**Kick-off: robotic drink station**

Hotels, cinemas and event caterers want cold drinks served where they can't staff a bar. We'll build a robotic drink station: a six-axis arm on a mobile cabinet, with five gravity taps and three cup magazines. It takes a cup, fills it and sets it down for the guest. We plan 60 a year, at a middle price.

**What it must do**
- Hold five drinks of at least 2.5 l each, and at least 100 cups.
- Use the venues' paper cups: 60 mm rim, 42 mm base, 70 mm high, nesting at 7 mm.
- Pour 80 ml, within 5 ml, in at most 15 s, whether the store is full or nearly empty.
- Serve a drink within a minute of the order.
- Carry 2 kg at the tool flange, which follows ISO 9409-1-31.5-4-M5 so that customers can change the tool.

**Where it stands**
- Indoors, among guests on all sides. Nobody may be able to reach the arm while it moves. It needs CE marking.
- At most 1.4 x 1.4 m on the floor and 1.85 m high with the arm parked.
- Its worktop lines up with 900 mm counters.
- At most 220 kg filled; two people roll it into place and lock it.
- One 230 V socket on a shared 10 A circuit.

**What it must stand up to**
- 300 N from a guest leaning on the worktop, and 200 N on whatever carries the drinks.
- Sticky spills and daily wiping. Spills stay inside, at least 5 l, and away from the electrics.
- Staff refill drinks and cups without tools. A technician can swap the arm on site.

**Who makes it**
We are a small machine builder with sheet metal, welding, machining, plastics and 3D printing in house. Casting, moulding, forging, gear cutting and coating firms are within reach, as are the usual automation and catering catalogues.

The designer's answer:

## How far the hand must reach

The footprint sets the problem. Five taps at 200 mm pitch fill the back, three cup stacks the right side and the serving tray the left. The farthest cup hangs 641 mm from the arm's vertical axis. The arm gives 10 + 205 + 225 + 100 mm to its flange and 105 mm more to the grip point: 645 mm.

With the hand level at that stack, the wrist centre lies 427 mm from the shoulder, and the two links span 430 mm. So 3 mm is left.

The nearest tap sets the other limit. With the arm on the centreline, the middle tap needs 134.9° of elbow fold, and the limit is 135°. With the arm 70 mm to the left it needs 133°.

## Choices that shape the station

| Question | Chosen | Alternative, and why it loses |
|---|---|---|
| Arm's place | Sunk into the deck, shoulder 134 mm above it | Foot on the deck: shoulder 135 mm higher, wrist distance at the far stack 440 mm, out of reach. Front corner: far tap more than 1.1 m away |
| Dose | Valve shut on a flow meter's count | Timed valve: head falls from 0.44 to 0.13 m, so flow changes by √3.4 = 1.8 |
| Taking one cup | Three scroll cams free the lowest cup | Pulling with the gripper: nested cups cling, and the next one follows |
| Keeping people off | Two floor-level laser scanners | Glazed guard: fingertips sweep 741 mm left of centre, beyond the 700 mm allowed |
| Shoulder drive | Motor beside the reducer, 1:1 belt | Motor in line: 97 + 62 = 159 mm before covers; the belted turret is 134 mm wide in all |

## Six axes against 2 kg

I put the whole 2 kg at the grip point. The links beyond the shoulder are estimated at 6.5 kg, centred 0.21 m out. Shoulder: 2 × 9.81 × 0.635 + 6.5 × 9.81 × 0.21 = 26 N m. Motor torque at the joint is motor × ratio × 0.7, an assumed efficiency.

| Axis | Needs, N m | Motor gives | Reducer rated |
|---|---|---|---|
| 1 base (to 120°/s in 0.2 s) | 13 | 35 | 24 |
| 2 shoulder | 26 | 45 | 40 |
| 3 elbow | 12 | 22 | 24 |
| 4 roll, wrist bent square | 4.3 | 17.5 | 7.8 |
| 5 bend | 4.3 | 6.7 | 5 |
| 6 flange, load 50 mm off axis | 1 | 3.5 | 3.5 |

Axes 1 and 4 use hollow reducers with frameless motors, so cables run through the middle. Axes 2, 3 and 5 are forks. One cheek holds motor, belt and reducer; the other holds a support bearing round a hollow trunnion. At the shoulder the bearings stand 47 mm apart, so a 13 N m sideways swing loads them with only 280 N.

Two 4 mm dowels carry the shoulder's torque into the upper arm. At the 82 N m peak each takes 82 / 0.032 = 2.6 kN, which is 128 MPa over 5 mm of aluminium that yields near 276 MPa.

The arm stands on a 10 mm plate hung from two cross rails of 30 x 30 x 2 tube, 220 mm apart. A 26 N m load is a couple of 118 N. It bends each rail 0.14 mm with fixed ends or 0.55 mm with free ones, so the hand sinks 0.8 to 3.2 mm. The camera on the hand can correct that, but the frame's give has to be measured under load.

## From stack to cup to tray

The three cams stand at 120° round the stack, kept in step by a ring gear. One turn, one second at 60 rpm, frees one cup. The fingers are vees with rubber pads drafted 5°, like the cup's wall.

Reservoirs lift off by hand. A pin in each socket holds the outlet open, and the outlet shuts itself on lifting. Near empty, 0.13 m of head with losses assumed at ten velocity heads gives about 0.5 m/s through the 5.5 mm bore, or 12 ml/s: 80 ml in 7 s.

Spills under the taps fall through three grilles into a pan that slopes 1° to a drain at its right-hand end, above a 10 l canister. A divider keeps splashes off the electrics. A 5 mm rim round the deck holds other spills until they reach the grilles or are wiped up. Collars round the two cable ducts, and feet of rack and bridge bedded in silicone, keep them from running below.

## What sixty a year allows

Moulds and casting patterns don't pay at this volume.

| Pieces | Material | Process, and what it asks |
|---|---|---|
| Frame, castor pads | Steel S235 | Sawn tube and laser-cut plate, cut edges brushed round, welded; coated as one |
| Panels, doors, rack, bridge | Steel DC01 | Laser, brush the cut edges round so that the coat holds, fold, powder coat; reliefs at flange ends |
| Floor, divider, electrical plate | Galvanised steel | Laser, with folds where needed; no coating step |
| Deck, shelf, fascia | Acrylic | Routed from sheet; glued insets and rim |
| Reservoirs | Acrylic, stainless caps | Sawn tube, turned bases, spun caps |
| Drink fittings | Acetal, stainless 304 | Turned; spouts bent from tube |
| Arm's links and cheeks | Aluminium 6061 | Milled or turned; dowelled together |
| Reducer covers and housings | Aluminium 7075 | Turned; round bodies with bolt circles |
| Reducers' output hubs, input shafts, clamp discs | C45; 34CrNiMo6 for the two smaller disc sizes | Turned |
| Arm covers, cams, arm's well, duct collars | PA12 | Powder printed; hollow shapes without tooling |

Bought: reducers and gear sets, motors, drives, bearings, belts, gripper, camera, valves, sensors, scanners, castors and electrics.

## Cables that turn with the joints

The drives sit in the arm, at or near their motors, so only 48 V, logic supply with data, and safety lines go through the arm. They cross axes 1 to 4 along each axis and twist instead of bending. One M23 plug under the pedestal disconnects them. The tool's lead makes an open loop at the wrist, enough for one turn either way.

## Building it and getting back in

1. Weld the frame; fit castors, floor, electrics and rear panel.
2. Screw on the deck with its rim, insets and drip pan.
3. Lower the finished arm through the deck onto two dowels; fit four M8 from below and the plug.
4. Bed rack and bridge in silicone and screw them down; add reservoirs and cups.
5. Hang skins and doors last.

Removing the arm reverses step 3. The front and side panels are screwed from below and drop out from behind the 24 mm strip under the deck's edge, so the deck stays on.

## Verdict on each target

| Target | Verdict |
|---|---|
| Five drinks, 2.5 l each | Met: 114 mm bore × 310 mm = 3.2 l. Nothing cools or insulates them, so how long a cold fill stays cold has to be worked out |
| 100 cups, the given size | Met: 13 + 56 + 56 = 125 |
| 80 ml within 5 ml, in 15 s | To be tested; about 7 s near empty |
| Drink within a minute | Missed among guests, since the arm stands still while anyone is in the scanners' field; otherwise to be tested; a full base sweep takes 330 / 120 = 2.8 s |
| 2 kg, ISO flange | Flange met; holding torque met on all axes under power, missed on axis 4 when power fails, and then to be tested on axis 6, which only friction holds; fast starts and sag to be tested |
| Nobody reaches the moving arm; CE | Missed where castors shade part of the field; elsewhere to be tested. 1.6 m/s × 0.4 s + 1.18 m = 1.8 m; the field reaches 2 m beyond the arm. CE marking isn't shown: it needs a risk assessment that covers the guard |
| 1.4 x 1.4 x 1.85 m | Met: 1254 x 1254 mm over the stop buttons, 1668 mm high, before the guard |
| 900 mm worktop | Met: deck at 900 mm, its rim 5 mm above |
| 220 kg, rolled and locked | Estimated at 180 to 200 kg without the guard and the steel for the deck's webs, to be weighed with both; four locking castors of 80 kg |
| 230 V, shared 10 A | Met: about 3.6 A |
| 300 N on the worktop | Missed at the webs between the grilles; elsewhere to be tested. A 200 mm strip over 433 mm sees 7 MPa at 12 mm thick, but would see 20 MPa in the tray's 7 mm bed. So a steel tube of 30 x 30 x 2 runs under the bed, and sees 17 MPa itself; between the cross rails the bed spans only 190 mm and sees 9 MPa. A 40 mm web between the grilles would see 42 MPa if it took the load alone. Acrylic breaks near 70 MPa, so steel must carry the webs too. Its size has to be worked out, and its way across the drip pan without leading drips out over the electrics |
| 200 N under the drinks | To be tested with the rack on the deck |
| 5 l of spills, away from electrics | Met under the taps: the canister's full alarm comes above 8 l. Elsewhere to be tested with 5 l: a large spill would run off a flat deck, so a 5 mm rim holds it. Inside the rim are 1.43 m², less 0.15 m² under rack, bridge, stands and arm; on the 1.28 m² left, 5 l stands 3.9 mm deep on a level floor even if none drains. Where the floor falls 2 mm a metre, the low edge stands 1.2 mm deeper, 5.1 mm in all, which tops the rim unless the grilles drain in time; so the rim must be higher, and the test must include such a floor. The arm's well ends 6 mm above the deck and the cable ducts at least 10 mm |
| Sticky spills, daily wiping | To be tested: alcohol can craze acrylic, so a cleaner that suits it must be prescribed |
| Refill without tools | Met as drawn: caps and reservoirs lift off. The guard's refill doors must open without tools too |
| Arm swap on site | To be tried |
| Middle price | Not costed |

Weak spots, accepted unless a change is named:
- The far stack leaves 3 mm of reach and the middle tap 2° of elbow, so both positions need checking on the first arm.
- Axes 1, 4 and 6 have no brakes. With the wrist bent, a load can turn axis 4 when power fails. Only friction then holds axis 6 against the 1 N m of a load off its axis, which has to be tested. Axis 4 needs a spring-applied brake that holds 4.3 N m at the joint, and room for it in the forearm.
- Axes 4 and 6 have no hard stops, so a control fault could wind up and tear their cables. Each needs a stop.
- The arm waits while anyone is within 2 m of its reach, so a crowd round the station delays drinks. A glazed guard, its hatch and refill doors locked while the arm moves, must replace the scanners after all: with the arm on the centreline, fingertips sweep 741 − 70 = 671 mm and fit. The guard's weight, the middle tap's last 0.1° of elbow and the folded hand's turn past the cup bridge have to be worked out: a cup held straight out reaches 10 + 165 + 205 + 30 = 410 mm, but the bridge's rear leg would stand 393 mm from axis 1, so the hand must turn aside there.
- All ten earth terminals are used.

Not yet in the model that follows:
- Guard with the arm on the centreline, brake and steel under the webs between the grilles, which hold up its release because people can be hurt.
- Hard stops for axes 4 and 6, and the higher rim round the deck.

design.py (build123d, millimetres) builds the pieces and their assembly, and ends with product, the parts list, where each made piece names the folder of its shop programs. Its other words: bodies: what moves as one, the first standing still; joins: how the copies of a body hold; joints: a tree, each at 0 in the pose drawn; stops: copies that meet at the end of a range; couples: gears, screws, belts and cables; followers: pushed along until they touch; cables: drawn only; order: each copy with the way it comes from, and how far; show: about six seconds of the product at work; carries: the load of its use; yearly: how many are made in a year; spec: the ratings, loads, sizes and flows of such a product; drives: what moves each axis; tools: tool points with their payload; tolerances: datums, sizes and fits that matter, by piece. Part 1 of 6:

FILE: design.py
"""Robotic drink station: a six-axis arm on a mobile cabinet, with five gravity taps and three cup magazines."""

import functools
import math
from types import SimpleNamespace as Sizes

from build123d import *


# ---------------------------------------------------------------- cabinet
CABINET, CABINET_CORNER, SKIN = 1200, 30, 1.2
SKIN_FLANGE, SKIN_FLANGE_LENGTH, SKIN_TAIL = 36, 940, 20
DECK_SIDE, DECK_CORNER, DECK_TOP, DECK_THICK, DECK_EDGE = 1230, 45, 900, 12, 8
RIM_HIGH, RIM_WIDE = 24, 14
SPILL_RIM, DUCT_COLLAR = (8, 5), (22, 26, 8)  # the rim on the deck: wide and high; the collars round the cable bushes: bore, outside and height
TUBE, TUBE_WALL, FRAME = 30, 2, 1176
FRAME_BOTTOM = 80
DECK_UNDER = DECK_TOP - DECK_THICK
FRAME_TOP, SKIN_TOP = DECK_UNDER, DECK_UNDER - 4
RAIL_AT, RAIL_LENGTH = (FRAME - TUBE) / 2, FRAME - 2 * TUBE
SKIN_SCREWS, FLOOR_SCREWS = (-420, -70, 70, 420), (-480, 480)  # along each rail
UPPER_BEARERS, LOWER_BEARERS, FLOOR_SHEET = 110, 198, 1.5  # cross rails either side of the middle, and the floor on them
FLOOR_TOP = FRAME_BOTTOM + TUBE + FLOOR_SHEET
CASTOR_AT, CASTOR_PAD, CASTOR_HIGH, CASTOR_WHEEL, CASTOR_TRAIL, CASTOR_HOLES = 530, 96, 70, 50, 23, 48
DOOR_HINGE_X, DOOR_GAP, MULLION, DOOR_STOP, DOOR_STOP_X = 498, 3, 220, 18, 120  # the mullion's two rebates, and the line of their screws
DOOR_WIDE, DOOR_HIGH, HINGE_HEIGHTS, HINGE_HOLES = DOOR_HINGE_X - MULLION / 2 - DOOR_GAP - 2, 740, (-280, 280), (15, 12)
LOCK_FROM_EDGE, STOP_BUTTON_Z, RESET_Z, FAN_Z, INLET_Z, NETWORK_AT, ANTENNA_AT, PANEL_STEM = 28, 790, 660, 330, 180, (-50, 540), (50, 540), 20
SWITCH_HIGH, ACTUATOR_X, BUMPER_HEIGHTS = 120, 150, (-220, 220)  # door switches and door stops, heights from the door's middle, x from the cabinet's
SCANNERS, SCANNER, SCANNER_HOLES = [(0, -400), (0, 400)], (100, 100, 80), 76  # under the floor

# ---------------------------------------------------------------- deck
ARM_X, ARM_OPENING = -70, 156
WELL_FLANGE, WELL_GASKET, WELL_LIP, SKIRT = 168, 1, 6, 161  # the opening's liner, its lip above the deck, and the skirt that turns over it
TRAY_AT, TRAY, TRAY_THICK, TRAY_DEEP = (-502, -220), (128, 710), 8, 5
WELL_AT, WELL, WELL_THICK = (421, -166), (320, 784), 3
DRIP_AT, DRIP, DRIP_THICK = (0, 444), (1176, 292), 1.5
DRIP_SEAM = 3  # the drip plate lies dry in its rebate, bonded all round by a flush seam of white food-grade silicone that lets the deck grow and shrink; the seam is drawn empty
GRILLE, GRILLE_Y, GRILLE_XS, GRILLE_SLOTS, FINGER_HOLE = (300, 108), 388, (-330, 0, 330), 28, 22
PAN, PAN_DEEP, PAN_FALL, PAN_SCREWS, DRAIN_X, DRAIN_BORE = (980, 120), 45, 1, (-400, 400), 438, 10  # depth at the drain, fall in degrees
STAND, STAND_SCREWS, NEST_HIGH = (84, 100, 58), (-30, 30), 11
DELIVERY_AT = (TRAY_AT[0], -60)
CUP_RIM, CUP_BASE, CUP_HIGH, CUP_NEST = 60, 42, 70, 7

# ---------------------------------------------------------------- rack
RACK, RACK_FRONT, RACK_BACK, RACK_SHEET = 1140, 490, 565, 2
SHELF_UNDER, SHELF_THICK, SHELF_FRONT = 1230, 20, 420
SHELF_TOP = SHELF_UNDER + SHELF_THICK
FASCIA, FASCIA_HIGH, FASCIA_THICK, FASCIA_BOTTOM, FASCIA_CORNER, FASCIA_BORDER = 1160, 118, 20, 1227, 50, 7
STRIP, STRIP_THICK, TAP_Z = (1050, 72), 8, 1177
RESERVOIR_PITCH, RESERVOIR_Y, RESERVOIR, RESERVOIR_WALL, RESERVOIR_TUBE, RESERVOIR_FLOOR = 200, 510, 120, 3, 310, 8
RESERVOIR_XS = [k * RESERVOIR_PITCH for k in range(-2, 3)]
CAP_SHEET, CAP_DOME, CAP_SKIRT = 0.8, 36, 10
DRINK_LEVELS = (210, 253, 298, 218)
SPOUT, SPOUT_REACH, SPOUT_DROP, SPOUT_BEND = 10, 87, 52, 30
SPOUT_CHAMFER = 0.6  # leads it into its O-ring
G14, G14_PITCH = 13.157, 1.337  # ISO 228 G1/4
SOCKET, SOCKET_FLANGE, SPIGOT, VALVE_TOP, VALVE_PORT = 34, 44, 24.3, 1200, 12  # the spigot's bore squeezes its O-ring by 14 %
RESERVOIR_SUMP, RESERVOIR_PILOT, OUTLET, OUTLET_LIFT, SOCKET_DEEP = (2.5, 3.5), 1, 15, 6, 20  # the floor at the outlet and at its rim, thin enough for the level sensor
RACK_TABS, RACK_TAB = (-500, -300, -100, 100, 300, 500), 70
RACK_SCREWS = [(x, y) for x in (-480, -240, 0, 240, 480) for y in (512, 538)]
RACK_BACK_SCREWS = [(x, z) for x in (-555, 555) for z in (940, 1190)]
SHELF_SCREW_Y, FASCIA_SCREWS, LEVEL_SENSOR_X, RACK_DUCT = 525, (-450, -150, 150, 450), 42, (-300, 525)

# ---------------------------------------------------------------- cup bridge
BRIDGE_X, BRIDGE_WIDE, BRIDGE_FRONT, BRIDGE_BACK, BRIDGE_HIGH, BRIDGE_SHEET = 452, 238, -558, 222, 212, 3
BRIDGE_BEND, BRIDGE_BAND, BRIDGE_FOOT = 45, 22, 44
BRIDGE_SCREWS = [(x, y) for x in (-70, 70) for y in (BRIDGE_FRONT + 30, BRIDGE_BACK - 30)]
BRIDGE_DUCT = (-98, BRIDGE_BACK - 21)
ORANGE = Sizes(y=-372, plan=(180, 180, 90), high=80, tube=150, top=190, cups=12, knob=24)
YELLOW = Sizes(y=-165, plan=(230, 230, 115), high=138, tube=96, top=556, cups=55, knob=0)
GREEN = Sizes(y=80, plan=(204, 190, 25), high=158, tube=116, top=552, cups=55, knob=0)
MAGAZINES = {"Orange": ORANGE, "Yellow": YELLOW, "Green": GREEN}
COLLAR_WALL, COLLAR_LID, COLLAR_RIM, COLLAR_SOCKET, COLLAR_SCREW, MAGAZINE_WALL, MAGAZINE_CAP = 1.5, 15, 5, 10, 10, 3, 4
CUP_GUIDE, GUIDE_WALL, THROAT, FUNNEL = 66, 2, 61.6, (84, 24)  # the tube that keeps a stack upright, and its funnel's mouth and height
CAM_AT, CAM, CAM_CORE, CAM_PIVOT, CAM_SHELF = 42, 28.4, 18, 6, 13
SCROLL = [(50, 3.3, 3.9), (80, 2.5, 4.6), (130, 2.4, 4.6), (230, -4.4, 4.6), (250, -6, 3.6), (320, -6, 0), (430, -6, 0)]  # degrees from the parked cam; underside and top, from the shelf
CAM_MODULE, CAM_TEETH, RING_TEETH, CAM_BACKLASH = 1, 15, 99, 0.2
SEPARATOR, SEPARATOR_FLOOR, SEPARATOR_RIM, SEPARATOR_HIGH, SLEEVE_HIGH, RING_GEAR, CAM_MOTOR = 114, 2, 6.6, 23, 45, 108, (16, 38)
MOTOR_NOTCH = 10  # opens the cup guide's socket where the motor stands close to it
CUP_SENSOR_AT, SENSOR_LUG, COLLAR_DUCT, LARGE_BUSH, SMALL_BUSH = (-35, 33), (-50, -46), (-58, -40), 18, 13

# ---------------------------------------------------------------- arm
SHOULDER_AHEAD, SHOULDER_HIGH, UPPER_ARM, FOREARM, WRIST, GRIP_POINT = 10, 134, 205, 225, 100, 105
POSE = Sizes(base=90, shoulder=-14, elbow=-23, roll=-50, bend=0, flange=0)
LIMIT = Sizes(base=(-165, 165), shoulder=(-110, 110), elbow=(-135, 90), roll=(-170, 170), bend=(-120, 120), flange=(-360, 360))  # the elbow folds less far to the back, where the upper arm is bowed
OVERRUN, STOP_PLAY = Sizes(shoulder=2, elbow=2, bend=1), 0.3  # past the software limit, where the stop pin meets its groove's end before any shells touch; room round the pin
SHELL, FIT, BOND, SLIP = 2.5, 0.04, 0.03, 0.02  # wall of the printed shells; play of a pilot, of a seat with retaining compound, and of a plate on its dowels
DOWEL_ZONE, EASED = 0.02, 0.1  # position of the dowel holes at the output hubs, each pattern reamed in one set-up; play of a pilot that only leads onto dowels
TURRET = Sizes(gap=45, near=8, half=67, edge=14, bottom=-40, floor=-12, depth=82, cheek=46)
UPPER = Sizes(gap=41, near=6, half=61, edge=12, hub=44, cheek=45, back=70, front=-15, root=43.5, slot=84)
ELBOW = Sizes(half=40, wall=2, seat=54)
FORE = Sizes(gap=28, near=6, half=48, edge=13, tip=32, root=71, slot=52)
FAR_PLATE = 8  # the plates that hold the support bearings
UPPER_STEP, UPPER_STEP_ANGLE = 58, 20  # where the upper arm widens above the turret's cheeks
ROOT_TIP = 0.8  # radius of the two tips in which the narrow part's sides end at that step
FOREARM_ROWS = [(71, 80, 80, 39), (88, 80, 93, 26), (105, 80, 96, 20), (122, 80, 96, 17), (139, 75, 96, 15), (156, 68, 96, 14), (173, 64, 96, 13)]  # z, thick, wide, corner
ELBOW_ROWS = [(0, 90, 80, 6), (24, 88, 80, 13), (48, 83, 80, 29), (70, 80, 80, 39)]
WRIST_ROWS = [(12, 54, 54, 17), (40, 54, 54, 18), (70, 55, 54, 19), (88, 54, 54, 20)]

# Hollow strain wave units with their frameless motors
HOLLOW_17 = Sizes(flange=84, thick=7, circle=74, screws=12, body=64, depth=28.5, face=20, length=56.5, bore=19, shaft=24, output=54, output_circle=40, input=32, input_circle=25.5,
                  motor=Sizes(od=60, stack=10, length=19, gap=43, bore=33, rim=1.8, slots=18), board=62, board_holes=50, liner=16)
HOLLOW_14 = Sizes(flange=74, thick=7, circle=64, screws=8, body=54, depth=26, face=19, length=52.5, bore=14, shaft=18, output=45, output_circle=34, input=27, input_circle=20.5,
                  motor=Sizes(od=50, stack=8, length=16, gap=35, bore=26, rim=1.6, slots=18), board=50, board_holes=42, liner=12)
for unit in (HOLLOW_17, HOLLOW_14):
    unit.end = unit.face + 1 - unit.length  # the input shaft's end
    unit.stack_top = unit.end - 3
    unit.hub_end = unit.stack_top - unit.motor.stack - 4.5
    unit.board_top = unit.hub_end - 1
    unit.socket = unit.motor.bore / 2 + 7.4  # of the bus, from the axis
FLANGE_MOTOR = Sizes(od=40, stack=8, length=15.2, gap=25.5, bore=17, rim=1.5, slots=12)
BASE_SEAT = DECK_TOP + TURRET.bottom - HOLLOW_17.face
BASE_FLANGE, BASE_FLANGE_THICK = 128, 6
BASE, BASE_RIM, BASE_LOW, BASE_CIRCLE, FOOT, FOOT_THICK, FOOT_SCREWS = 110, 14, -63, 100, 146, 12, 120
PEDESTAL, PEDESTAL_THICK = (250, 250), 10
PEDESTAL_TOP = BASE_SEAT + BASE_LOW - FOOT_THICK
ROLL_SEAT = ELBOW.seat + HOLLOW_14.face

# Reducer cartridges: cup sets in housings of the maker's
LARGE = Sizes(cover=10, pilot=32, bearing=(10, 19, 5), tail=(6, 13, 5), neck=7, clip=(6, 12, 0.7), stub=8, disc=3, shoulder=37, roller=(30, 55, 10), flange=42, flange_long=10, seal=52,
              ring=70, ring_circle=62, ring_screw=3, ring_screw_long=8, circle=32, screws=8, screw=4, thread=7.1, set_screw=3, support=(50, 65, 7))
SMALL = Sizes(cover=8.5, pilot=24, bearing=(5, 11, 5), tail=(3, 7, 3), neck=4, clip=(3.2, 7, 0.6), stub=5, disc=2, shoulder=24.5, roller=(20, 36, 8), flange=28, flange_long=7, seal=35,
              ring=48, ring_circle=42, ring_screw=2, ring_screw_long=8, circle=13.5, screws=6, screw=2.5, thread=6.3, set_screw=2, support=(30, 42, 7))
GEAR_20 = Sizes(kit=LARGE, od=75, spline=70, wide=7.5, circle=62, screws=12, screw=3, length=33.5, teeth=50.8, boss=32, bore=16, boss_circle=24, boss_screws=8, boss_screw=(3, 16), pins=4, pin=(3, 12), stand=4.7, hub=20.9, shaft=9, stub=17, closing=20, mounting=25)
GEAR_17 = Sizes(kit=LARGE, od=70, spline=60, wide=6.5, circle=54, screws=12, screw=3, length=32.5, teeth=43.2, boss=27.2, bore=11, boss_circle=19, boss_screws=6, boss_screw=(3, 14), pins=3, pin=(3, 12), stand=4.6, hub=18.8, shaft=8, stub=15, closing=20, mounting=25)
GEAR_11 = Sizes(kit=SMALL, od=48, spline=40, wide=5, circle=35, screws=6, screw=2.5, length=25.8, teeth=27.9, boss=17.5, bore=7, boss_circle=12.5, boss_screws=6, boss_screw=(2, 10), pins=3, pin=(2, 8), stand=3.6, hub=12.5, shaft=5, stub=15, closing=16, mounting=20)
for gear in (GEAR_20, GEAR_17, GEAR_11):  # stations along the cartridge, from its mounting face
    gear.z_hub = gear.kit.cover - gear.stand
    gear.z_seat = gear.kit.cover + gear.wide
    gear.z_cup = gear.z_hub + gear.length
    gear.z_roller = gear.z_cup + gear.kit.disc
    gear.z_ring = gear.z_roller + gear.kit.roller[2]
    gear.z_out = gear.z_ring + gear.kit.flange_long
RING_THICK, BOSS_WASHER, MOUNT_SEAT = 5, 2, 2.5
BOSS_PIN_PLAY = 0.04  # the flexsplines' dowel holes are reamed to order by their maker, so much over the dowels
NIP, SHAFT_FLAT, TORQUE_PIN = 0.15, 0.4, (4, 10)  # by which the seats of a crossed roller bearing are shorter than its rings; flats for set screws; dowels at both ends of the large cartridges
STOP_RADIUS, STOP_PIN, BASE_STOP_PIN, WRIST_STOP_PIN = 37, (5, 20, 15), (6, 30, 21), (3, 10, 6)  # across, long, and how deep it is bonded in
STOP_BLOCK = Sizes(nose=33, heel=58, wide=10, thick=5.5, floor=10.5, screw=49)  # of axis 1, let into the base's rim

# Servo motors and their 1:1 belts
HTD_3M = Sizes(pitch=3, teeth=28, under=0.38, back=0.8, depth=1.2, mouth=2, root=1.3, flange=29.5, hub=20, centres=114)
GT_2 = Sizes(pitch=2, teeth=30, under=0.25, back=0.4, depth=0.75, mouth=1.3, root=0.8, flange=21.6, hub=15, centres=70)
BELT_WIDE, PULLEY_HUB, PULLEY_FACE, BELT_TAKE_UP = 6, 4.5, 7, 1.5
SERVO_200 = Sizes(side=60, corner=6, pilot=50, shaft=11, out=18, case=52, brake=78, length=97, cap=50, outlet=(1, (2.5, 12), -102.5), lead=5.5, screw=5, holes=[(x, y) for x in (-24.75, 24.75) for y in (-24.75, 24.75)])
SERVO_100 = Sizes(side=40, corner=4, pilot=30, shaft=8, out=16, case=48, brake=74, length=92, cap=36, outlet=(1, (0, 8), -95), lead=4.5, screw=4, holes=[(-16.25, -16.25), (16.25, 16.25)])
SERVO_30 = Sizes(side=28, corner=1.5, pilot=22, shaft=5, out=16, case=38, brake=54, length=70, cap=28, outlet=(-1, (4, -17.5), -69.5), lead=4, screw=2.5, holes=[(x, y) for x in (-11.5, 11.5) for y in (-11.5, 11.5)])

JOINT_DRIVE, JOINT_DRIVE_EAR, JOINT_DRIVE_HOLES = (30, 26, 8), (7, 1.5), [(-11, -16.5), (11, 16.5)]  # the servo drives in the arm

# The three forks: each carries a motor, a belt and a cartridge on its near plate, and a support bearing and a servo drive on its far plate
SHOULDER_FORK = Sizes(link=TURRET, axis=(-SHOULDER_AHEAD, SHOULDER_HIGH), aside=6, gear=GEAR_20, servo=SERVO_200, belt=HTD_3M, stop=LIMIT.shoulder, overrun=OVERRUN.shoulder, pin=STOP_PIN, pin_at=STOP_RADIUS, drive=(3, 76), screw=5,
                      near_screws=[(x, z) for x in (-30, 30) for z in (-33, -19)], far_screws=[(x, z) for x in (-30, 30) for z in (-33, -19)], dowels=[(-19, -26), (19, -26)],
                      cover_screws=[(-10, 172), (-29, 66), (27, 66)], band_screws=[(-33, 80), (33, 30)])
ELBOW_FORK = Sizes(link=UPPER, axis=(0, UPPER_ARM), aside=30, gear=GEAR_17, servo=SERVO_100, belt=HTD_3M, stop=LIMIT.elbow, overrun=OVERRUN.elbow, pin=STOP_PIN, pin_at=STOP_RADIUS, drive=(22, 140), screw=5,
                   near_screws=[(-2, 72), (-2, 100), (58, 102), (60, 126)], far_screws=[(-2, 100), (58, 102), (60, 126)], dowels=[(-2, 111), (60, 114)],
                   cover_screws=[(0, 242.5), (52, 152), (-10, 142)], band_screws=[])
WRIST_FORK = Sizes(link=FORE, axis=(0, FOREARM), aside=8, gear=GEAR_11, servo=SERVO_30, belt=GT_2, stop=LIMIT.bend, overrun=OVERRUN.bend, pin=WRIST_STOP_PIN, pin_at=25, drive=(0, 109), screw=4,
                   near_screws=[(x, z) for x in (-21, 21) for z in (95, 112)], far_screws=[(x, z) for x in (-21, 21) for z in (95, 112)], dowels=[(-21, 103.5), (21, 103.5)],
                   cover_screws=[(-21, 123), (21, 123), (-21, 186), (21, 186)], band_screws=[(-24, 141), (-23, 162)])
for fork in (SHOULDER_FORK, ELBOW_FORK, WRIST_FORK):
    fork.motor = (fork.axis[0] + fork.aside, fork.axis[1] - math.sqrt(fork.belt.centres**2 - fork.aside**2))
    fork.y_out = fork.gear.z_out - fork.link.gap

# ---------------------------------------------------------------- wrist and hand
TOOL_FLANGE, TOOL_FLANGE_THICK, TOOL_CIRCLE, TOOL_RECESS, TOOL_RECESS_DEEP = 40, 6, 31.5, 20, 3.5  # ISO 9409-1-31.5-4-M5
FLANGE_GEAR_AT = WRIST - TOOL_FLANGE_THICK - GEAR_11.z_out
WRIST_PLATE = (24.5, 29.5)
WRIST_SCREWS = [(22 * math.cos(math.radians(a)), 22 * math.sin(math.radians(a))) for a in (0, 180, 220, 320, 32, 148)]
WRIST_SHELL_SCREW = (-7, 27)
ADAPTER_THICK, GRIPPER, JAW_AT, JAW_HIGH, JAW_STROKE = 5, (34, 58, 48), 18, 6, 10
ADAPTER_ROOM = 0.3  # between the gripper and the cheek that only guides it
GRIPPER_SCREWS, CAMERA_SCREWS, CAMERA_HOLES, PINION, TOOL_SOCKET, TOOL_PLUG = [(-12, 12.5), (12, 12.5)], [(4, 30), (20, 30)], [(-20, 0), (20, 0)], 8, (0, 20), 14
FINGER_WIDE, FINGER_APEX, FINGER_FLANK, FINGER_TIP, FINGER_VEE = 14, 40, 19, 26, 30
PAD_LONG, PAD_THICK, PAD_DRAFT, PAD_AT = 12, 2.5, 5, 15.5  # drafted like the cup
CAMERA, CAMERA_AT, CAMERA_TILT = (20, 70, 18), (70, 50), 25
FINGER_FOOT = ADAPTER_THICK + GRIPPER[2] + JAW_HIGH

# ---------------------------------------------------------------- electrics
PANEL_AT, PANEL, PANEL_SHEET = (-240, 170), (560, 590), 1.5
DIN_RAILS, DIN_RAIL, DIN_X, DIN_SCREWS = (500, 320), 420, -60, (-175, 175)
SUPPLY_48 = Sizes(at=(-130, 130), size=(225, 124, 41), holes=[(x, z) for x in (-75, 75) for z in (-25, 25)], screw=4)
SUPPLY_24 = Sizes(at=(130, 130), size=(159, 97, 30), holes=[(x, z) for x in (-58.5, 58.5) for z in (-38.5, 38.5)], screw=3)
BOARD, BOARD_AT, BOARD_HOLES, STANDOFF = (164, 100), (190, 400), [(x, y) for x in (-77, 77) for y in (-45, 45)] + [(0, 0)], 8
EARTH_STUD = (-262, 60)
VALVE_PLUGS, CAM_PLUGS, METER_PLUGS = [(9 * k - 66, -42) for k in range(5)], [(12 * k - 19, -42) for k in range(3)], [(12 * k + 17, -42) for k in range(5)]
INPUT_PLUGS = [(12 * k - 48, 42) for k in range(9)]
POWER_PLUG, USB_PLUG = (-75, 18), (80, 0)
DIN_UNITS = {"Leakage breaker": (0, -240, 36, 85, 70), "Mains filter": (0, -195, 45, 85, 60), "Contactor": (0, -147, 45, 77, 85), "Safety relay": (0, -80, 80, 99, 115), "Controller": (0, 30, 130, 110, 75),
             "Earth terminals": (0, 122, 50, 60, 50), "Second contactor": (1, -147, 45, 77, 85), "Bus module": (1, -70, 60, 110, 95), "Encoder battery": (1, 0, 36, 85, 60)}  # rail, x, wide, high, deep
PANEL_FOOT_SCREWS = [(x, LOWER_BEARERS - PANEL_AT[1]) for x in (-230, 0, 230)]
STAY, STAY_XS, STAY_SCREW, STAY_JOG = (40, 3), (-240, 240), 572, 690
HARNESS_BAR, HARNESS_DROP, HARNESS_SCREWS, ARM_PLUG = (50, 3), 410, [(-15, -66), (15, -66)], (27, 55)
DIVIDER_AT, DIVIDER, TANK, TANK_AT, HOSE = (130, 140), (800, 320), (190, 230, 300), (390, GRILLE_Y), (13, 17, 510)
TANK_KERB, TANK_FULL, TANK_SCREWS = 50, 215, [(92, -112), (92, 112), (-95, -112), (-95, 112)]
DIVIDER_SCREWS = [(18, y - DIVIDER_AT[1]) for y in (-LOWER_BEARERS, LOWER_BEARERS)]

COARSE = {2: 0.4, 2.5: 0.45, 3: 0.5, 4: 0.7, 5: 0.8, 6: 1, 8: 1.25, 12: 1}
CLEAR = {2: 2.4, 2.5: 2.9, 3: 3.4, 4: 4.5, 5: 5.5, 6: 6.6, 8: 9}
CAP_HEAD = {2: 3.8, 2.5: 4.5, 3: 5.5, 4: 7, 5: 8.5, 6: 10, 8: 13}
CLINCH = {3: Sizes(hole=4.2, body=6.4, high=1.5, shank=1), 4: Sizes(hole=5.4, body=7.9, high=2, shank=1.4), 5: Sizes(hole=6.4, body=8.7, high=2, shank=2.2)}
LARGE_WASHER = {4: (4.3, 12, 1), 5: (5.3, 15, 1.2)}  # ISO 7093
UP, CUT = (Align.CENTER, Align.CENTER, Align.MIN), Mode.SUBTRACT


# ================================================================ sketches and features
def point(axis, p, t):
    """The point that lies at t along an axis, and at p on the two other axes, taken in the order x, y, z."""
    return {"X": (t, p[0], p[1]), "Y": (p[0], t, p[1]), "Z": (p[0], p[1], t)}[axis]


def seat(axis, p, t, sign=1):
    """A place at that point whose z runs along the axis, or against it."""
    turn = {"X": (0, 90 * sign, 0), "Y": (-90 * sign, 0, 0), "Z": (0 if sign > 0 else 180, 0, 0)}[axis]
    return Location(point(axis, p, t), turn)


def ring_of(across, count, start=0, centre=(0, 0)):
    turns = [math.radians(start + 360 * k / count) for k in range(count)]
    return [(centre[0] + across / 2 * math.cos(a), centre[1] + across / 2 * math.sin(a)) for a in turns]


def corners(wide, high=None):
    return [(x * wide / 2, y * (high or wide) / 2) for x in (-1, 1) for y in (-1, 1)]


def moved(points, by):
    return [(x + by[0], y + by[1]) for x, y in points]


def rect(x0, x1, y0, y1, corner=0):
    with BuildSketch() as sketch:
        with Locations(((x0 + x1) / 2, (y0 + y1) / 2)):
            RectangleRounded(abs(x1 - x0), abs(y1 - y0), corner) if corner else Rectangle(abs(x1 - x0), abs(y1 - y0))
    return sketch.sketch


def pad(size, corner=0, at=(0, 0)):
    if corner and 2 * corner >= min(size[:2]):
        return disc(size[0], at)
    return rect(at[0] - size[0] / 2, at[0] + size[0] / 2, at[1] - size[1] / 2, at[1] + size[1] / 2, corner)


def disc(across, at=(0, 0)):
    with BuildSketch() as sketch:
        with Locations(at):
            Circle(across / 2)
    return sketch.sketch


def slots(points, long, wide, angle=0):
    with BuildSketch() as sketch:
        with Locations(*points):
            SlotCenterToCenter(long, wide, rotation=angle)
    return sketch.sketch


def polygon(*points):
    """A closed outline through (x, y), or (x, y, radius) where the corner is rounded."""
    with BuildSketch() as sketch:
        with BuildLine():
            Polyline(*[p[:2] for p in points], close=True)
        make_face()
        for x, y, radius in [p for p in points if len(p) > 2 and p[2]]:
            fillet(sketch.vertices().sort_by_distance((x, y, 0))[0], radius)
    return sketch.sketch


def wrapped(circles, inset=0):
    """The outline that runs anticlockwise from circle to circle (x, y, radius) on their tangents; a negative radius is a hollow."""
    circles = [(x, y, r - inset) for x, y, r in circles]
    normals = [math.atan2(b[1] - a[1], b[0] - a[0]) - math.acos((a[2] - b[2]) / math.dist(a[:2], b[:2])) for a, b in zip(circles, circles[1:] + circles[:1])]
    on = lambda c, angle: (c[0] + c[2] * math.cos(angle), c[1] + c[2] * math.sin(angle))
    with BuildSketch() as sketch:
        with BuildLine():
            for k, circle in enumerate(circles):
                came, goes = normals[k - 1], normals[k]
                sweep = (goes - came) % math.tau - (math.tau if circle[2] < 0 else 0)
                ThreePointArc(on(circle, came), on(circle, came + sweep / 2), on(circle, goes))
                Line(on(circle, goes), on(circles[(k + 1) % len(circles)], goes))
        make_face()
    return sketch.sketch


def beyond(angle, distance, at=(0, 0)):
    """All that lies further than distance from a point, in the direction of the angle."""
    return rect(distance, distance + 600, -400, 400).moved(Location(at, angle))


def bent(line, thick, radius):
    """The section of a sheet along its middle line; a third number is that corner's own inside radius."""
    ways = [(Vector(*b[:2]) - Vector(*a[:2])).normalized() for a, b in zip(line, line[1:])]
    left, right = [], []
    for k, p in enumerate(line):
        a, b = ways[max(k - 1, 0)], ways[min(k, len(ways) - 1)]
        mitre, turn = Vector(-a.Y - b.Y, a.X + b.X) * (thick / 2 / (1 + a.dot(b))), a.cross(b).Z
        inside = (p[2] if len(p) > 2 else radius) if abs(turn) > 0.01 else 0
        left.append((p[0] + mitre.X, p[1] + mitre.Y, inside and inside + thick * (turn < 0)))
        right.append((p[0] - mitre.X, p[1] - mitre.Y, inside and inside + thick * (turn > 0)))
    return polygon(*right, *left[::-1])


def slab(sketch, axis, start, end, mode=Mode.ADD):
    """Extrudes a sketch along an axis."""
    plane = {"X": Plane.YZ.offset(start), "Y": Plane.XZ.offset(-start), "Z": Plane.XY.offset(start)}[axis]
    extrude(sketch.moved(plane.location), amount=end - start, dir=point(axis, (0, 0), 1), mode=mode)


def spun(*points, mode=Mode.ADD):
    """Revolves an outline of (diameter, z), or (diameter, z, chamfer), about Z."""
    outline = []
    for k, (across, z, *size) in enumerate(points):
        here = Vector(across / 2, z)
        sides = [Vector(p[0] / 2, p[1]) for p in (points[k - 1], points[(k + 1) % len(points)])]
        outline += [here + (side - here).normalized() * size[0] for side in sides] if size else [here]
    revolve(polygon(*[(p.X, p.Y) for p in outline]).moved(Plane.XZ.location), Axis.Z, mode=mode)


def rods(axis, points, across, start, end, mode=Mode.ADD):
    with Locations(*[seat(axis, p, min(start, end)) for p in points]):
        Cylinder(across / 2, abs(end - start), align=UP, mode=mode)


def holes(axis, points, across, start, end):
    rods(axis, points, across, start, end, CUT)


def tapped(axis, points, size, start, end):
    """Blind threads, with the tap drill's room below them."""
    holes(axis, points, size, start, end)
    holes(axis, points, size - COARSE[size], end, end + math.copysign(2 * COARSE[size], end - start))


def reamed(axis, points, size, start, end):
    """Blind dowel holes, with the drill's room below them."""
    holes(axis, points, size, start, end)
    holes(axis, points, round(size - 0.2, 1), end, end + math.copysign(1, end - start))


def counterbored(axis, points, size, start, floor, end):
    holes(axis, points, CAP_HEAD[size] + 0.5, start, floor)
    holes(axis, points, CLEAR[size], floor, end)


def lead_in(axis, points, across, mouth, sign, size=0.5):
    """Chamfers the mouth of bores that run from there in the direction of sign."""
    with Locations(*[seat(axis, p, mouth, sign) for p in points]):
        Cone(across / 2 + size, across / 2, size, align=UP, mode=CUT)


def flange(axis, start, end, wall, edge, inward, back, wide, thick):
    """Folds a flange off the edge of an upright sheet, with a relief at each end. wall: the sheet's outer face; back: the way from the edge into the sheet."""
    root, middle = edge + back * 3 * thick, (wall + inward * thick / 2, edge + back * thick / 2)
    slab(rect(wall - inward, wall + inward * (thick + 1), edge - back, root), axis, start - 1.5 * thick, end + 1.5 * thick, CUT)
    slab(bent([(middle[0], root), middle, (wall + inward * wide, middle[1])], thick, thick), axis, start, end)


def lofted(rows, inset=0):
    """A smooth solid along Z through rounded sections (z, size in x, size in y, corner)."""
    with BuildPart() as body:
        loft([rect(inset - x / 2, x / 2 - inset, inset - y / 2, y / 2 - inset, r - inset).moved(Pos(0, 0, z)) for z, x, y, r in rows])
    return body.part


# ================================================================ frame: welded square tube
def tube(length):
    slab(pad((TUBE, TUBE), 3) - pad((TUBE - 2 * TUBE_WALL, TUBE - 2 * TUBE_WALL), 1), "X", -length / 2, length / 2)


def make_post():
    with BuildPart() as post:
        tube(FRAME_TOP - FRAME_BOTTOM)
    return post.part


def make_bottom_rail():
    with BuildPart() as rail:
        tube(RAIL_LENGTH)
        holes("Z", [(x, 0) for x in SKIN_SCREWS], 3.3, -TUBE / 2, 0)
        holes("Z", [(x, 0) for x in FLOOR_SCREWS], 3.3, TUBE / 2, 0)
        holes("Y", [(-DOOR_STOP_X, 0), (DOOR_STOP_X, 0)], 3.3, -TUBE / 2, 0)
    return rail.part


def make_top_rail():
    with BuildPart() as rail:
        tube(RAIL_LENGTH)
        holes("Z", [(x, 0) for x in SKIN_SCREWS], 6, TUBE / 2, 0)  # wide, so that the deck can grow with heat
        holes("Z", [(x, 0) for x in SKIN_SCREWS], 10, -TUBE / 2, 0)  # for the screws' heads
        holes("Y", [(-DOOR_STOP_X, 0), (DOOR_STOP_X, 0)], 3.3, -TUBE / 2, 0)
    return rail.part


FLOOR_FIXINGS = moved(PANEL_FOOT_SCREWS, PANEL_AT) + moved(DIVIDER_SCREWS, DIVIDER_AT)


def make_lower_cross_rail():
    with BuildPart() as rail:
        tube(RAIL_LENGTH)
        holes("Z", [(x, 0) for x, y in FLOOR_FIXINGS if y > 0], 3.3, TUBE / 2, 0)
    return rail.part


def make_upper_cross_rail():
    with BuildPart() as rail:
        tube(RAIL_LENGTH)
        holes("Y", [(PANEL_AT[0] + x, 0) for x in STAY_XS], 3.3, TUBE / 2, 0)
    return rail.part


def make_tray_rail():
    """Carries the thin bed of the delivery tray, from the front rail to the cross rail."""
    with BuildPart() as rail:
        tube(RAIL_AT - UPPER_BEARERS - TUBE)
        holes("Z", [(0, 0)], 4, -TUBE / 2, 0)  # vent for welding
    return rail.part


def make_hanger():
    with BuildPart() as hanger:
        tube(DECK_UNDER - TUBE - PEDESTAL_TOP)
        holes("Z", [(0, 0)], 4, -TUBE / 2, 0)  # vent for welding
    return hanger.part


def make_castor_pad():
    with BuildPart() as plate:
        slab(pad((CASTOR_PAD, CASTOR_PAD), 5), "Z", 0, FRAME_BOTTOM - CASTOR_HIGH)
        holes("Z", corners(CASTOR_HOLES), 6, 0, FRAME_BOTTOM - CASTOR_HIGH)
    return plate.part


FOOT_DOWELS, FOOT_SLOT, FOOT_SLOT_DEEP = [(-60, 0), (60, 0)], 1, 9  # they stand in the pedestal; the foot has a hole for one, and a slot so much longer for the other


def make_pedestal_plate():
    with BuildPart() as plate:
        slab(pad((PEDESTAL[0] + 16, PEDESTAL[1] + 16), 6), "Z", -PEDESTAL_THICK, 0)
        holes("Z", [(0, 0)], 90, -PEDESTAL_THICK, 0)
        holes("Z", corners(FOOT_SCREWS), 9, -PEDESTAL_THICK, 0)
        holes("Z", FOOT_DOWELS, 6, -PEDESTAL_THICK, 0)
        holes("Z", HARNESS_SCREWS, 4, -PEDESTAL_THICK, 0)
    return plate.part


def make_harness_bar():
    """Holds the arm's socket far below axis 1, so that the cores that hang from the turret twist over a long run."""
    (wide, t), leg = HARNESS_BAR, -52
    with BuildPart() as bar:
        slab(bent([(leg - 26, -t / 2), (leg, -t / 2), (leg, -HARNESS_DROP - t / 2), (22, -HARNESS_DROP - t / 2)], t, t), "X", -wide / 2, wide / 2)
        holes("Z", [(0, 0)], 20.5, -HARNESS_DROP - t, -HARNESS_DROP)
        holes("Z", HARNESS_SCREWS, 4.5, -t, 0)
    return bar.part


SCANNER_SCREWS = [p for at in SCANNERS for p in moved(corners(SCANNER_HOLES), at)]


def make_floor_pan():
    with BuildPart() as pan:
        slab(pad((RAIL_LENGTH - 4, FRAME - 4), 4), "Z", -FLOOR_SHEET, 0)
        holes("Z", [(x, y) for x in FLOOR_SCREWS for y in (-RAIL_AT, RAIL_AT)], 5.5, -FLOOR_SHEET, 0)
        holes("Z", FLOOR_FIXINGS, 5.5, -FLOOR_SHEET, 0)
        slab(slots([(PANEL_AT[0] + 20 * k, 400) for k in range(-8, 9)], 120, 8, 90), "Z", -FLOOR_SHEET, 0, CUT)  # air inlet
        holes("Z", moved(TANK_SCREWS, TANK_AT), 3.3, -FLOOR_SHEET, 0)
        holes("Z", SCANNERS, 24, -FLOOR_SHEET, 0)
        holes("Z", SCANNER_SCREWS, 5.5, -FLOOR_SHEET, 0)
    return pan.part


TANK_WALLS = (-TANK[0] / 2 - 6, TANK[0] / 2 + 3, TANK[1] / 2 + 3)  # the insides of its kerb: left, right, front and back


def make_tank_kerb():
    """Keeps the waste tank under its hose; the tall side holds the sensor that tells when it is full."""
    t, (left, right, back) = FLOOR_SHEET, TANK_WALLS
    with BuildPart() as kerb:
        slab(bent([(left - t / 2, TANK_FULL + 20), (left - t / 2, t / 2), (right + t / 2, t / 2), (right + t / 2, TANK_KERB)], t, t), "Y", t - back, back - t)
        slab(bent([(-back - t / 2, TANK_KERB), (-back - t / 2, t / 2), (back + t / 2, t / 2), (back + t / 2, TANK_KERB)], t, t), "X", left + 20, right - 20)
        holes("Z", TANK_SCREWS, 4.5, 0, t)
        holes("X", [(0, TANK_FULL)], 12.5, left - t, left)
    return kerb.part


def make_divider():
    """Keeps splashes from the tank off the electrics."""
    (long, high), t = DIVIDER, FLOOR_SHEET
    with BuildPart() as sheet:
        slab(bent([(32, t / 2), (t / 2, t / 2), (t / 2, high - t / 2), (20, high - t / 2)], t, t), "Y", -long / 2, long / 2)
        holes("Z", DIVIDER_SCREWS, 5.5, 0, t)
    return sheet.part


# ================================================================ skins and doors
# The cut edges of all sheet metal are brushed round, 0.2 to 0.4 on both faces, before bending and coating, and drawn square
HALF, SKIN_BOTTOM = CABINET / 2, FRAME_BOTTOM - SKIN
SKIN_MIDDLE, SKIN_SEAM = HALF - SKIN / 2, HALF - CABINET_CORNER - SKIN_TAIL
SKIN_HALF_HIGH, SKIN_LEVEL = (SKIN_TOP - SKIN_BOTTOM) / 2, (SKIN_TOP + SKIN_BOTTOM) / 2
REBATE = HALF - FRAME / 2  # from the skin's face to the frame's
LOCK_X = LOCK_FROM_EDGE - DOOR_WIDE - 2


def hinge_holes(side, heights=HINGE_HEIGHTS):
    return [(side * HINGE_HOLES[0], z + k * HINGE_HOLES[1]) for z in heights for k in (-1, 1)]


def skin_flanges(axis, wall, inward):
    """The lower flange is screwed under the frame; the upper one bears on the top rail, behind the deck's rim. So a panel drops out without the deck coming off."""
    flange(axis, -SKIN_FLANGE_LENGTH / 2, SKIN_FLANGE_LENGTH / 2, wall, -SKIN_HALF_HIGH, inward, 1, SKIN_FLANGE, SKIN)
    flange(axis, -SKIN_FLANGE_LENGTH / 2, SKIN_FLANGE_LENGTH / 2, wall, SKIN_HALF_HIGH, inward, -1, REBATE, SKIN)
    line = -inward * RAIL_AT
    holes("Z", [(k, line) if axis == "X" else (line, k) for k in SKIN_SCREWS], 5, -SKIN_HALF_HIGH, 0)


def make_front_panel():
    m, r = SKIN_MIDDLE, CABINET_CORNER - SKIN
    with BuildPart() as panel:
        slab(bent([(-m, -SKIN_SEAM), (-m, -m), (m, -m), (m, -SKIN_SEAM)], SKIN, r), "Z", -SKIN_HALF_HIGH, SKIN_HALF_HIGH)
        skin_flanges("X", -HALF, 1)
    return panel.part


def make_side_panel(side):
    """The left one has a stop button, under the delivery tray."""
    m, r = SKIN_MIDDLE, CABINET_CORNER - SKIN
    with BuildPart() as panel:
        slab(bent([(side * m, 0.3 - SKIN_SEAM), (side * m, m), (side * (DOOR_HINGE_X + 2), m)], SKIN, r), "Z", -SKIN_HALF_HIGH, SKIN_HALF_HIGH)
        skin_flanges("Y", side * HALF, -side)
        holes("Y", moved(hinge_holes(side), (side * DOOR_HINGE_X, 0)), CLINCH[3].hole, HALF - SKIN, HALF)
        if side < 0:
            holes("X", [(TRAY_AT[1], STOP_BUTTON_Z - SKIN_LEVEL)], 22.3, -HALF, SKIN - HALF)
    return panel.part


FAN_HOLES, INLET_HOLES, SWITCH_HOLES = corners(105), [(-20, 0), (20, 0)], [(0, -11), (0, 11)]
MULLION_SCREWS = [(x, z) for x in (-DOOR_STOP_X, DOOR_STOP_X) for z in (FRAME_BOTTOM + TUBE / 2, FRAME_TOP - TUBE / 2)]
SWITCH_SCREWS = [p for side in (-1, 1) for p in moved(SWITCH_HOLES, (side * DOOR_STOP_X, SKIN_LEVEL + side * SWITCH_HIGH))]
ACTUATOR_SCREWS = moved(SWITCH_HOLES, (ACTUATOR_X - DOOR_HINGE_X, SWITCH_HIGH))


def make_rear_panel():
    """The mullion: a hat section whose rebates lie on the frame and stop the doors. It carries buttons, network socket, antenna, fan and inlet."""
    at = lambda x, z: (x, z - SKIN_LEVEL)
    x, edge, sunk = (MULLION - SKIN) / 2, MULLION / 2 + DOOR_STOP, (FRAME + SKIN) / 2
    with BuildPart() as panel:
        slab(bent([(-edge, sunk), (-x, sunk), (-x, SKIN_MIDDLE), (x, SKIN_MIDDLE), (x, sunk), (edge, sunk)], SKIN, SKIN), "Z", -SKIN_HALF_HIGH, SKIN_HALF_HIGH)
        holes("Y", [at(0, STOP_BUTTON_Z), at(0, RESET_Z), at(*NETWORK_AT), at(*ANTENNA_AT)], 22.3, HALF - SKIN, HALF)
        holes("Y", moved(FAN_HOLES, at(0, FAN_Z)), 4.5, HALF - SKIN, HALF)
        slab(slots([at(0, FAN_Z + 10 * k) for k in range(-4, 5)], 80, 5), "Y", HALF - SKIN, HALF, CUT)
        slab(pad((27.5, 47.5), 2, at(0, INLET_Z)), "Y", HALF - SKIN, HALF, CUT)
        holes("Y", moved(INLET_HOLES, at(0, INLET_Z)), CLINCH[3].hole, HALF - SKIN, HALF)
        holes("Y", [at(*p) for p in MULLION_SCREWS], 4.5, FRAME / 2, FRAME / 2 + SKIN)
        holes("Y", [at(*p) for p in SWITCH_SCREWS], 3.4, FRAME / 2, FRAME / 2 + SKIN)
    return panel.part


def make_door():
    """About its hinge line."""
    high, lock = (DOOR_HIGH - SKIN) / 2, LOCK_X
    with BuildPart() as door:
        slab(bent([(-9, -high), (-SKIN / 2, -high), (-SKIN / 2, high), (-9, high)], SKIN, SKIN), "X", -2 - DOOR_WIDE, -2)
        holes("Y", hinge_holes(-1), CLINCH[3].hole, -SKIN, 0)
        holes("Y", ACTUATOR_SCREWS, 3.4, -SKIN, 0)
        slab(disc(19.2, (lock, 0)) & pad((30, 16.2), 0, (lock, 0)), "Y", -SKIN, 0, CUT)
    return door.part


# ================================================================ deck
SKIN_FIXINGS = [p for k in SKIN_SCREWS for p in ((k, -RAIL_AT), (-RAIL_AT, k), (RAIL_AT, k))]
DECK_INSERTS = SKIN_FIXINGS + [(k, RAIL_AT) for k in SKIN_SCREWS[1:3]]
PAN_INSERTS = [(x, GRILLE_Y + side * (PAN[1] / 2 + 13)) for x in PAN_SCREWS for side in (-1, 1)]
LOADING_AT = (BRIDGE_X, ORANGE.y)
STAND_HOLES = [(at[0], at[1] + y) for at in (DELIVERY_AT, LOADING_AT) for y in STAND_SCREWS]
BRIDGE_HOLES, BRIDGE_WAY = moved(BRIDGE_SCREWS, (BRIDGE_X, 0)), moved([BRIDGE_DUCT], (BRIDGE_X, 0))


def grown(size, by):
    return size[0] + by, size[1] + by


def make_deck():
    with BuildPart() as deck:
        slab(pad((DECK_SIDE, DECK_SIDE), DECK_CORNER), "Z", -DECK_THICK, 0)
        fillet(deck.edges().group_by(Axis.Z)[-1], DECK_EDGE)
        slab(pad((ARM_OPENING, ARM_OPENING), 8, (ARM_X, 0)), "Z", -DECK_THICK, 0, CUT)
        for at, size, depth in ((TRAY_AT, TRAY, TRAY_THICK), (WELL_AT, WELL, WELL_THICK)):
            slab(pad(grown(size, 0.6), 7, at), "Z", -depth, 0, CUT)
        slab(pad(grown(DRIP, 2 * DRIP_SEAM), 7 + DRIP_SEAM, DRIP_AT), "Z", -DRIP_THICK, 0, CUT)
        for x in GRILLE_XS:
            slab(pad(grown(GRILLE, -10), 7, (x, GRILLE_Y)), "Z", -DECK_THICK, 0, CUT)
        holes("Z", STAND_HOLES + RACK_SCREWS, 5, -DECK_THICK, 0)
        holes("Z", BRIDGE_HOLES, 6, -DECK_THICK, 0)
        holes("Z", BRIDGE_WAY + [RACK_DUCT], LARGE_BUSH + 1, -DECK_THICK, 0)
        holes("Z", DECK_INSERTS + PAN_INSERTS, 5, -DECK_THICK, 6 - DECK_THICK)
    return deck.part


def make_rim_strip():
    """A quarter of the deck's built-up edge, with one corner."""
    edge, joint = DECK_SIDE / 2, DECK_SIDE / 2 - DECK_CORNER - 5
    with BuildPart() as strip:
        slab(bent([(0.1 - joint, RIM_WIDE / 2 - edge), (edge - RIM_WIDE / 2, RIM_WIDE / 2 - edge), (edge - RIM_WIDE / 2, -joint)], RIM_WIDE, DECK_CORNER - RIM_WIDE), "Z", -RIM_HIGH, 0)
    return strip.part


def make_spill_rim():
    """A quarter of the rim that keeps spills on the deck, with one corner. Its edges are scraped round after bonding, and drawn square."""
    (wide, high), inset = SPILL_RIM, DECK_EDGE + 1
    middle, joint = DECK_SIDE / 2 - inset - wide / 2, DECK_SIDE / 2 - DECK_CORNER - 5
    with BuildPart() as rim:
        slab(bent([(0.1 - joint, -middle), (middle, -middle), (middle, -joint)], wide, DECK_CORNER - inset - wide), "Z", 0, high)
    return rim.part


def make_delivery_tray():
    with BuildPart() as tray:
        slab(pad(TRAY, 7), "Z", -TRAY_THICK, 0)
        slab(pad(grown(TRAY, -12), 7), "Z", -TRAY_DEEP, 0, CUT)
        holes("Z", moved(STAND_HOLES[:2], (-TRAY_AT[0], -TRAY_AT[1])), 5, -TRAY_THICK, 0)
    return tray.part


def make_well_plate():
    local = lambda points: moved(points, (-WELL_AT[0], -WELL_AT[1]))
    with BuildPart() as plate:
        slab(pad(WELL, 7), "Z", -WELL_THICK, 0)
        holes("Z", local([(BRIDGE_X, YELLOW.y), (BRIDGE_X, GREEN.y)]), CUP_BASE + 8, -WELL_THICK, 0)  # seats where a cup is set down
        holes("Z", local(STAND_HOLES[2:] + BRIDGE_HOLES), 6, -WELL_THICK, 0)
        holes("Z", local(BRIDGE_WAY), LARGE_BUSH + 1, -WELL_THICK, 0)
    return plate.part


def make_cup_seat():
    with BuildPart() as mat:
        rods("Z", [(0, 0)], CUP_BASE + 7.5, 0, 1)
    return mat.part


def make_drip_plate():
    local = lambda points: moved(points, (-DRIP_AT[0], -DRIP_AT[1]))
    with BuildPart() as plate:
        slab(pad(DRIP, 7), "Z", -DRIP_THICK, 0)
        for at in local([(x, GRILLE_Y) for x in GRILLE_XS]):
            slab(pad(grown(GRILLE, 1), 4, at), "Z", -DRIP_THICK, 0, CUT)
        holes("Z", local(RACK_SCREWS), 5, -DRIP_THICK, 0)
        holes("Z", local([RACK_DUCT]), LARGE_BUSH + 1, -DRIP_THICK, 0)
    return plate.part


def make_drip_grille():
    with BuildPart() as grille:
        slab(pad(GRILLE, 4), "Z", 0, DRIP_THICK)
        slab(slots([(10 * (k - (GRILLE_SLOTS - 1) / 2), 0) for k in range(GRILLE_SLOTS - 3)], 84, 5, 90), "Z", 0, DRIP_THICK, CUT)
        holes("Z", [(GRILLE[0] / 2 - FINGER_HOLE, 0)], FINGER_HOLE, 0, DRIP_THICK)  # to lift it out by
    return grille.part


AT_DRAIN = Location((DRAIN_X, GRILLE_Y, DECK_UNDER - PAN_DEEP), (0, PAN_FALL, 0))


def make_drip_pan():
    """About its drain, to which the floor falls. The end over the waste tank is the lowest, so that a blocked pan spills on the wet side.
    Its four corners are TIG welded shut and drawn without their beads."""
    x, y, left, right = PAN[0] / 2, PAN[1] / 2, -PAN[0] / 2 - DRAIN_X, PAN[0] / 2 - DRAIN_X
    under_deck = AT_DRAIN.inverse() * Pos(0, GRILLE_Y, DECK_UNDER)
    with BuildPart() as headroom:
        slab(pad(grown(PAN, 100)), "Z", -2, PAN_DEEP)
    with BuildPart() as flanges:
        for side in (-1, 1):
            slab(bent([(side * y, -4), (side * y, -0.5), (side * (y + 22), -0.5)], 1, 1), "X", 5 - x, x - 5)
        holes("Z", moved(PAN_INSERTS, (0, -GRILLE_Y)), 5, -1, 0)
    with BuildPart() as pan:
        slab(bent([(-y, PAN_DEEP), (-y, 0.5), (y, 0.5), (y, PAN_DEEP)], 1, 1), "X", left, right)
        slab(bent([(left - 2, PAN_DEEP), (left - 2, 0.5), (right + 2, 0.5), (right + 2, PAN_DEEP - 10)], 1, 1), "Y", 2 - y, y - 2)
        add(headroom.part.moved(under_deck), mode=CUT)
        add(flanges.part.moved(under_deck))
        holes("Z", [(0, 0)], DRAIN_BORE, 0, 1)
    return pan.part


CRADLE_SCREWS = [(0, -38), (0, 38)]


def make_cup_stand():
    with BuildPart() as stand:
        slab(pad(STAND, 6), "Z", 0, STAND[2])
        slab(pad(grown(STAND, -6), 3), "Z", 0, STAND[2] - 3, CUT)
        slab(slots([(0, -36), (0, 36)], 14, 11, 90), "Z", 0, STAND[2] - 3)
        holes("Z", [(0, y) for y in STAND_SCREWS], 3.3, 0, 21)
        holes("Z", CRADLE_SCREWS, 2.2, STAND[2], STAND[2] - 12)
    return stand.part


def make_cup_cradle():
    ear = STAND[1] / 2 - 1
    with BuildPart() as cradle:
        slab(bent([(-ear, 12), (-ear, 0.75), (ear, 0.75), (ear, 12)], 1.5, 1.5), "X", 1 - STAND[0] / 2, STAND[0] / 2 - 1)
        holes("Z", CRADLE_SCREWS, 3.2, 0, 1.5)
    return cradle.part


def make_cup_nest():
    """Centres a cup on its cradle."""
    with BuildPart() as nest:
        spun((CUP_BASE + 1.5, 0), (CUP_RIM, 0), (CUP_RIM, NEST_HIGH, 0.5), (CUP_RIM - 5, NEST_HIGH), (CUP_BASE + 1.5, 1))
    return nest.part


# ================================================================ rack
RACK_HIGH, RACK_DEEP = SHELF_UNDER - DECK_TOP, RACK_BACK - RACK_FRONT

def make_rack_wall():
    """About the foot of its front face."""
    t, x, back = RACK_SHEET, (RACK - RACK_SHEET) / 2, RACK_DEEP - 1 - RACK_SHEET / 2
    local = lambda points: moved(points, (0, -RACK_FRONT))
    with BuildPart() as wall:
        slab(bent([(24 - x, back), (-x, back), (-x, t / 2, 4), (x, t / 2, 4), (x, back), (x - 24, back)], t, t), "Z", 0, RACK_HIGH)
        flange("X", -535, 535, 0, 0, 1, 1, 60, t)
        slab(rect(-538, 538, RACK_HIGH - 3 * t, RACK_HIGH), "Y", 0, t, CUT)
        for tab in RACK_TABS:
            flange("X", tab - RACK_TAB / 2, tab + RACK_TAB / 2, 0, RACK_HIGH, 1, -1, 60, t)
        holes("Z", local(RACK_SCREWS), CLINCH[4].hole, 0, t)
        holes("Z", local([RACK_DUCT]), LARGE_BUSH, 0, t)
        holes("Z", local([(tab, SHELF_SCREW_Y) for tab in RACK_TABS]), CLINCH[4].hole, RACK_HIGH - t, RACK_HIGH)
        holes("Y", [(x, TAP_Z - DECK_TOP) for x in RESERVOIR_XS], 14, 0, t)
        holes("Y", moved(RACK_BACK_SCREWS, (0, -DECK_TOP)), CLINCH[4].hole, back - t / 2, back + t / 2)
    return wall.part


def make_rack_back():
    with BuildPart() as back:
        slab(rect(4 - RACK / 2, RACK / 2 - 4, 1, RACK_HIGH - 1, 2), "Y", -1, 0)
        holes("Y", moved(RACK_BACK_SCREWS, (0, -DECK_TOP)), 5, -1, 0)
    return back.part


def make_duct_collar():
    """Stands round a cable bush, and keeps spills out of the duct."""
    bore, across, high = DUCT_COLLAR
    with BuildPart() as collar:
        slab(disc(across) - disc(bore), "Z", 0, high)
    return collar.part


def make_rack_shelf():
    sockets = [(x, RESERVOIR_Y) for x in RESERVOIR_XS]
    with BuildPart() as shelf:
        slab(rect(-RACK / 2 - 2, RACK / 2 + 2, SHELF_FRONT, RESERVOIR_Y + RESERVOIR / 2, 4), "Z", 0, SHELF_THICK)
        holes("Z", sockets, SOCKET + 1.6, 0, SHELF_THICK)
        holes("Z", sockets, SOCKET_FLANGE + 1.6, SHELF_THICK - 6, SHELF_THICK)
        holes("Z", moved(sockets, (LEVEL_SENSOR_X, 0)), 12, 0, SHELF_THICK)
        counterbored("Z", [(tab, SHELF_SCREW_Y) for tab in RACK_TABS], 4, SHELF_THICK, 12, 0)
        holes("Y", [(x, SHELF_THICK / 2) for x in FASCIA_SCREWS], 5, SHELF_FRONT, SHELF_FRONT + 10)
    return shelf.part


def fascia_outline(inset):
    x, top = FASCIA / 2 - inset, FASCIA_HIGH - inset
    return polygon((-x, inset, 5), (x, inset, 5), (x, top, FASCIA_CORNER - inset), (-x, top, FASCIA_CORNER - inset))


FASCIA_HOLES = [(x, SHELF_UNDER + SHELF_THICK / 2 - FASCIA_BOTTOM) for x in FASCIA_SCREWS]


def make_fascia():
    with BuildPart() as fascia:
        slab(fascia_outline(0), "Z", 0, FASCIA_THICK)
        slab(fascia_outline(FASCIA_BORDER), "Z", FASCIA_THICK - 3, FASCIA_THICK, CUT)
        counterbored("Z", FASCIA_HOLES, 4, FASCIA_THICK, 11.5, 0)
    return fascia.part


def make_fascia_panel():
    with BuildPart() as panel:
        slab(fascia_outline(FASCIA_BORDER + 0.3), "Z", 0, 3)
    return panel.part


def make_tap_strip():
    x, top = STRIP[0] / 2, SHELF_UNDER - TAP_Z - 0.5
    with BuildPart() as strip:
        slab(polygon((-x, top - STRIP[1], 16), (x, top - STRIP[1], 16), (x, top), (-x, top)), "Z", 0, STRIP_THICK)
        holes("Z", [(x, 0) for x in RESERVOIR_XS], 14, 0, STRIP_THICK)
    return strip.part


TAP_TAIL, TAP_NOSE, SOCKET_LONG = STRIP_THICK + RACK_SHEET + 10, 26, SHELF_TOP - VALVE_TOP
TAP_GROOVE, TAP_SCREW = 17, (0, 21.5)


def make_tap_shank():
    """G1/4 into the valve; its flange clamps the strip. The spout turns in an O-ring, and a set screw holds it pointing down."""
    with BuildPart() as shank:
        spun((6, -TAP_TAIL), (G14, -TAP_TAIL, 1), (G14, 0), (40, 0), (40, 8, 3), (22, 8), (22, TAP_NOSE, 2), (SPOUT + 0.1, TAP_NOSE, 0.5), (SPOUT + 0.1, TAP_GROOVE + 1),
             (SPOUT + 2.4, TAP_GROOVE + 1), (SPOUT + 2.4, TAP_GROOVE - 1), (SPOUT + 0.1, TAP_GROOVE - 1), (SPOUT + 0.1, TAP_NOSE - 12), (6, TAP_NOSE - 12))
        holes("Y", [TAP_SCREW], 3, -11, 0)
        holes("Z", ring_of(28, 2), 2.5, 8, 5)  # for a pin spanner
    return shank.part


def make_tap_spout():
    reach = SPOUT_REACH + 8
    with BuildPart() as spout:
        with BuildLine(Plane.YZ):
            FilletPolyline((0, 0), (-reach, 0), (-reach, -SPOUT_DROP), radius=SPOUT_BEND)
        with BuildSketch(Plane.XZ):
            Circle(SPOUT / 2)
            Circle(SPOUT / 2 - 1.5, mode=CUT)
        sweep()
        chamfer([end.outer_wire().edge() for end in spout.faces().filter_by(GeomType.PLANE)], SPOUT_CHAMFER)
    return spout.part


def make_reservoir_socket():
    """G1/4 into the valve."""
    with BuildPart() as socket:
        spun((7, -SOCKET_LONG - 10), (G14, -SOCKET_LONG - 10, 1), (G14, -SOCKET_LONG - 3), (11, -SOCKET_LONG - 3), (11, -SOCKET_LONG), (SOCKET, -SOCKET_LONG, 1), (SOCKET, -5), (SOCKET_FLANGE, -5), (SOCKET_FLANGE, -0.5, 0.5),
             (SPIGOT, -0.5, 1), (SPIGOT, -SOCKET_DEEP), (7, -SOCKET_DEEP))
        holes("Z", ring_of(33, 2, 90), 3, -0.5, -3)  # for a pin spanner
    return socket.part


SOCKET_PIN = SOCKET_DEEP - 18 + OUTLET_LIFT


def make_socket_pin():
    """Pushes the outlet's poppet open as the reservoir is set down."""
    with BuildPart() as pin:
        spun((5.5, -6), (7.08, -6, 0.4), (7.08, 0), (11, 0), (11, SOCKET_PIN, 0.5), (5.5, SOCKET_PIN))
    return pin.part


def make_reservoir_base():
    plug, bore, top = SPIGOT - 0.2, RESERVOIR - 2 * RESERVOIR_WALL - 1.2, RESERVOIR_FLOOR + RESERVOIR_PILOT
    with BuildPart() as base:
        spun((OUTLET, -18), (plug, -18, 1), (plug, -12.4), (20, -12.4), (20, -9), (plug, -9), (plug, 0), (RESERVOIR, 0, 0.5), (RESERVOIR, RESERVOIR_FLOOR), (bore, RESERVOIR_FLOOR), (bore, top), (bore - 3, top),
             (2 * LEVEL_SENSOR_X + 14, RESERVOIR_SUMP[1]), (OUTLET, RESERVOIR_SUMP[0]))
    return base.part
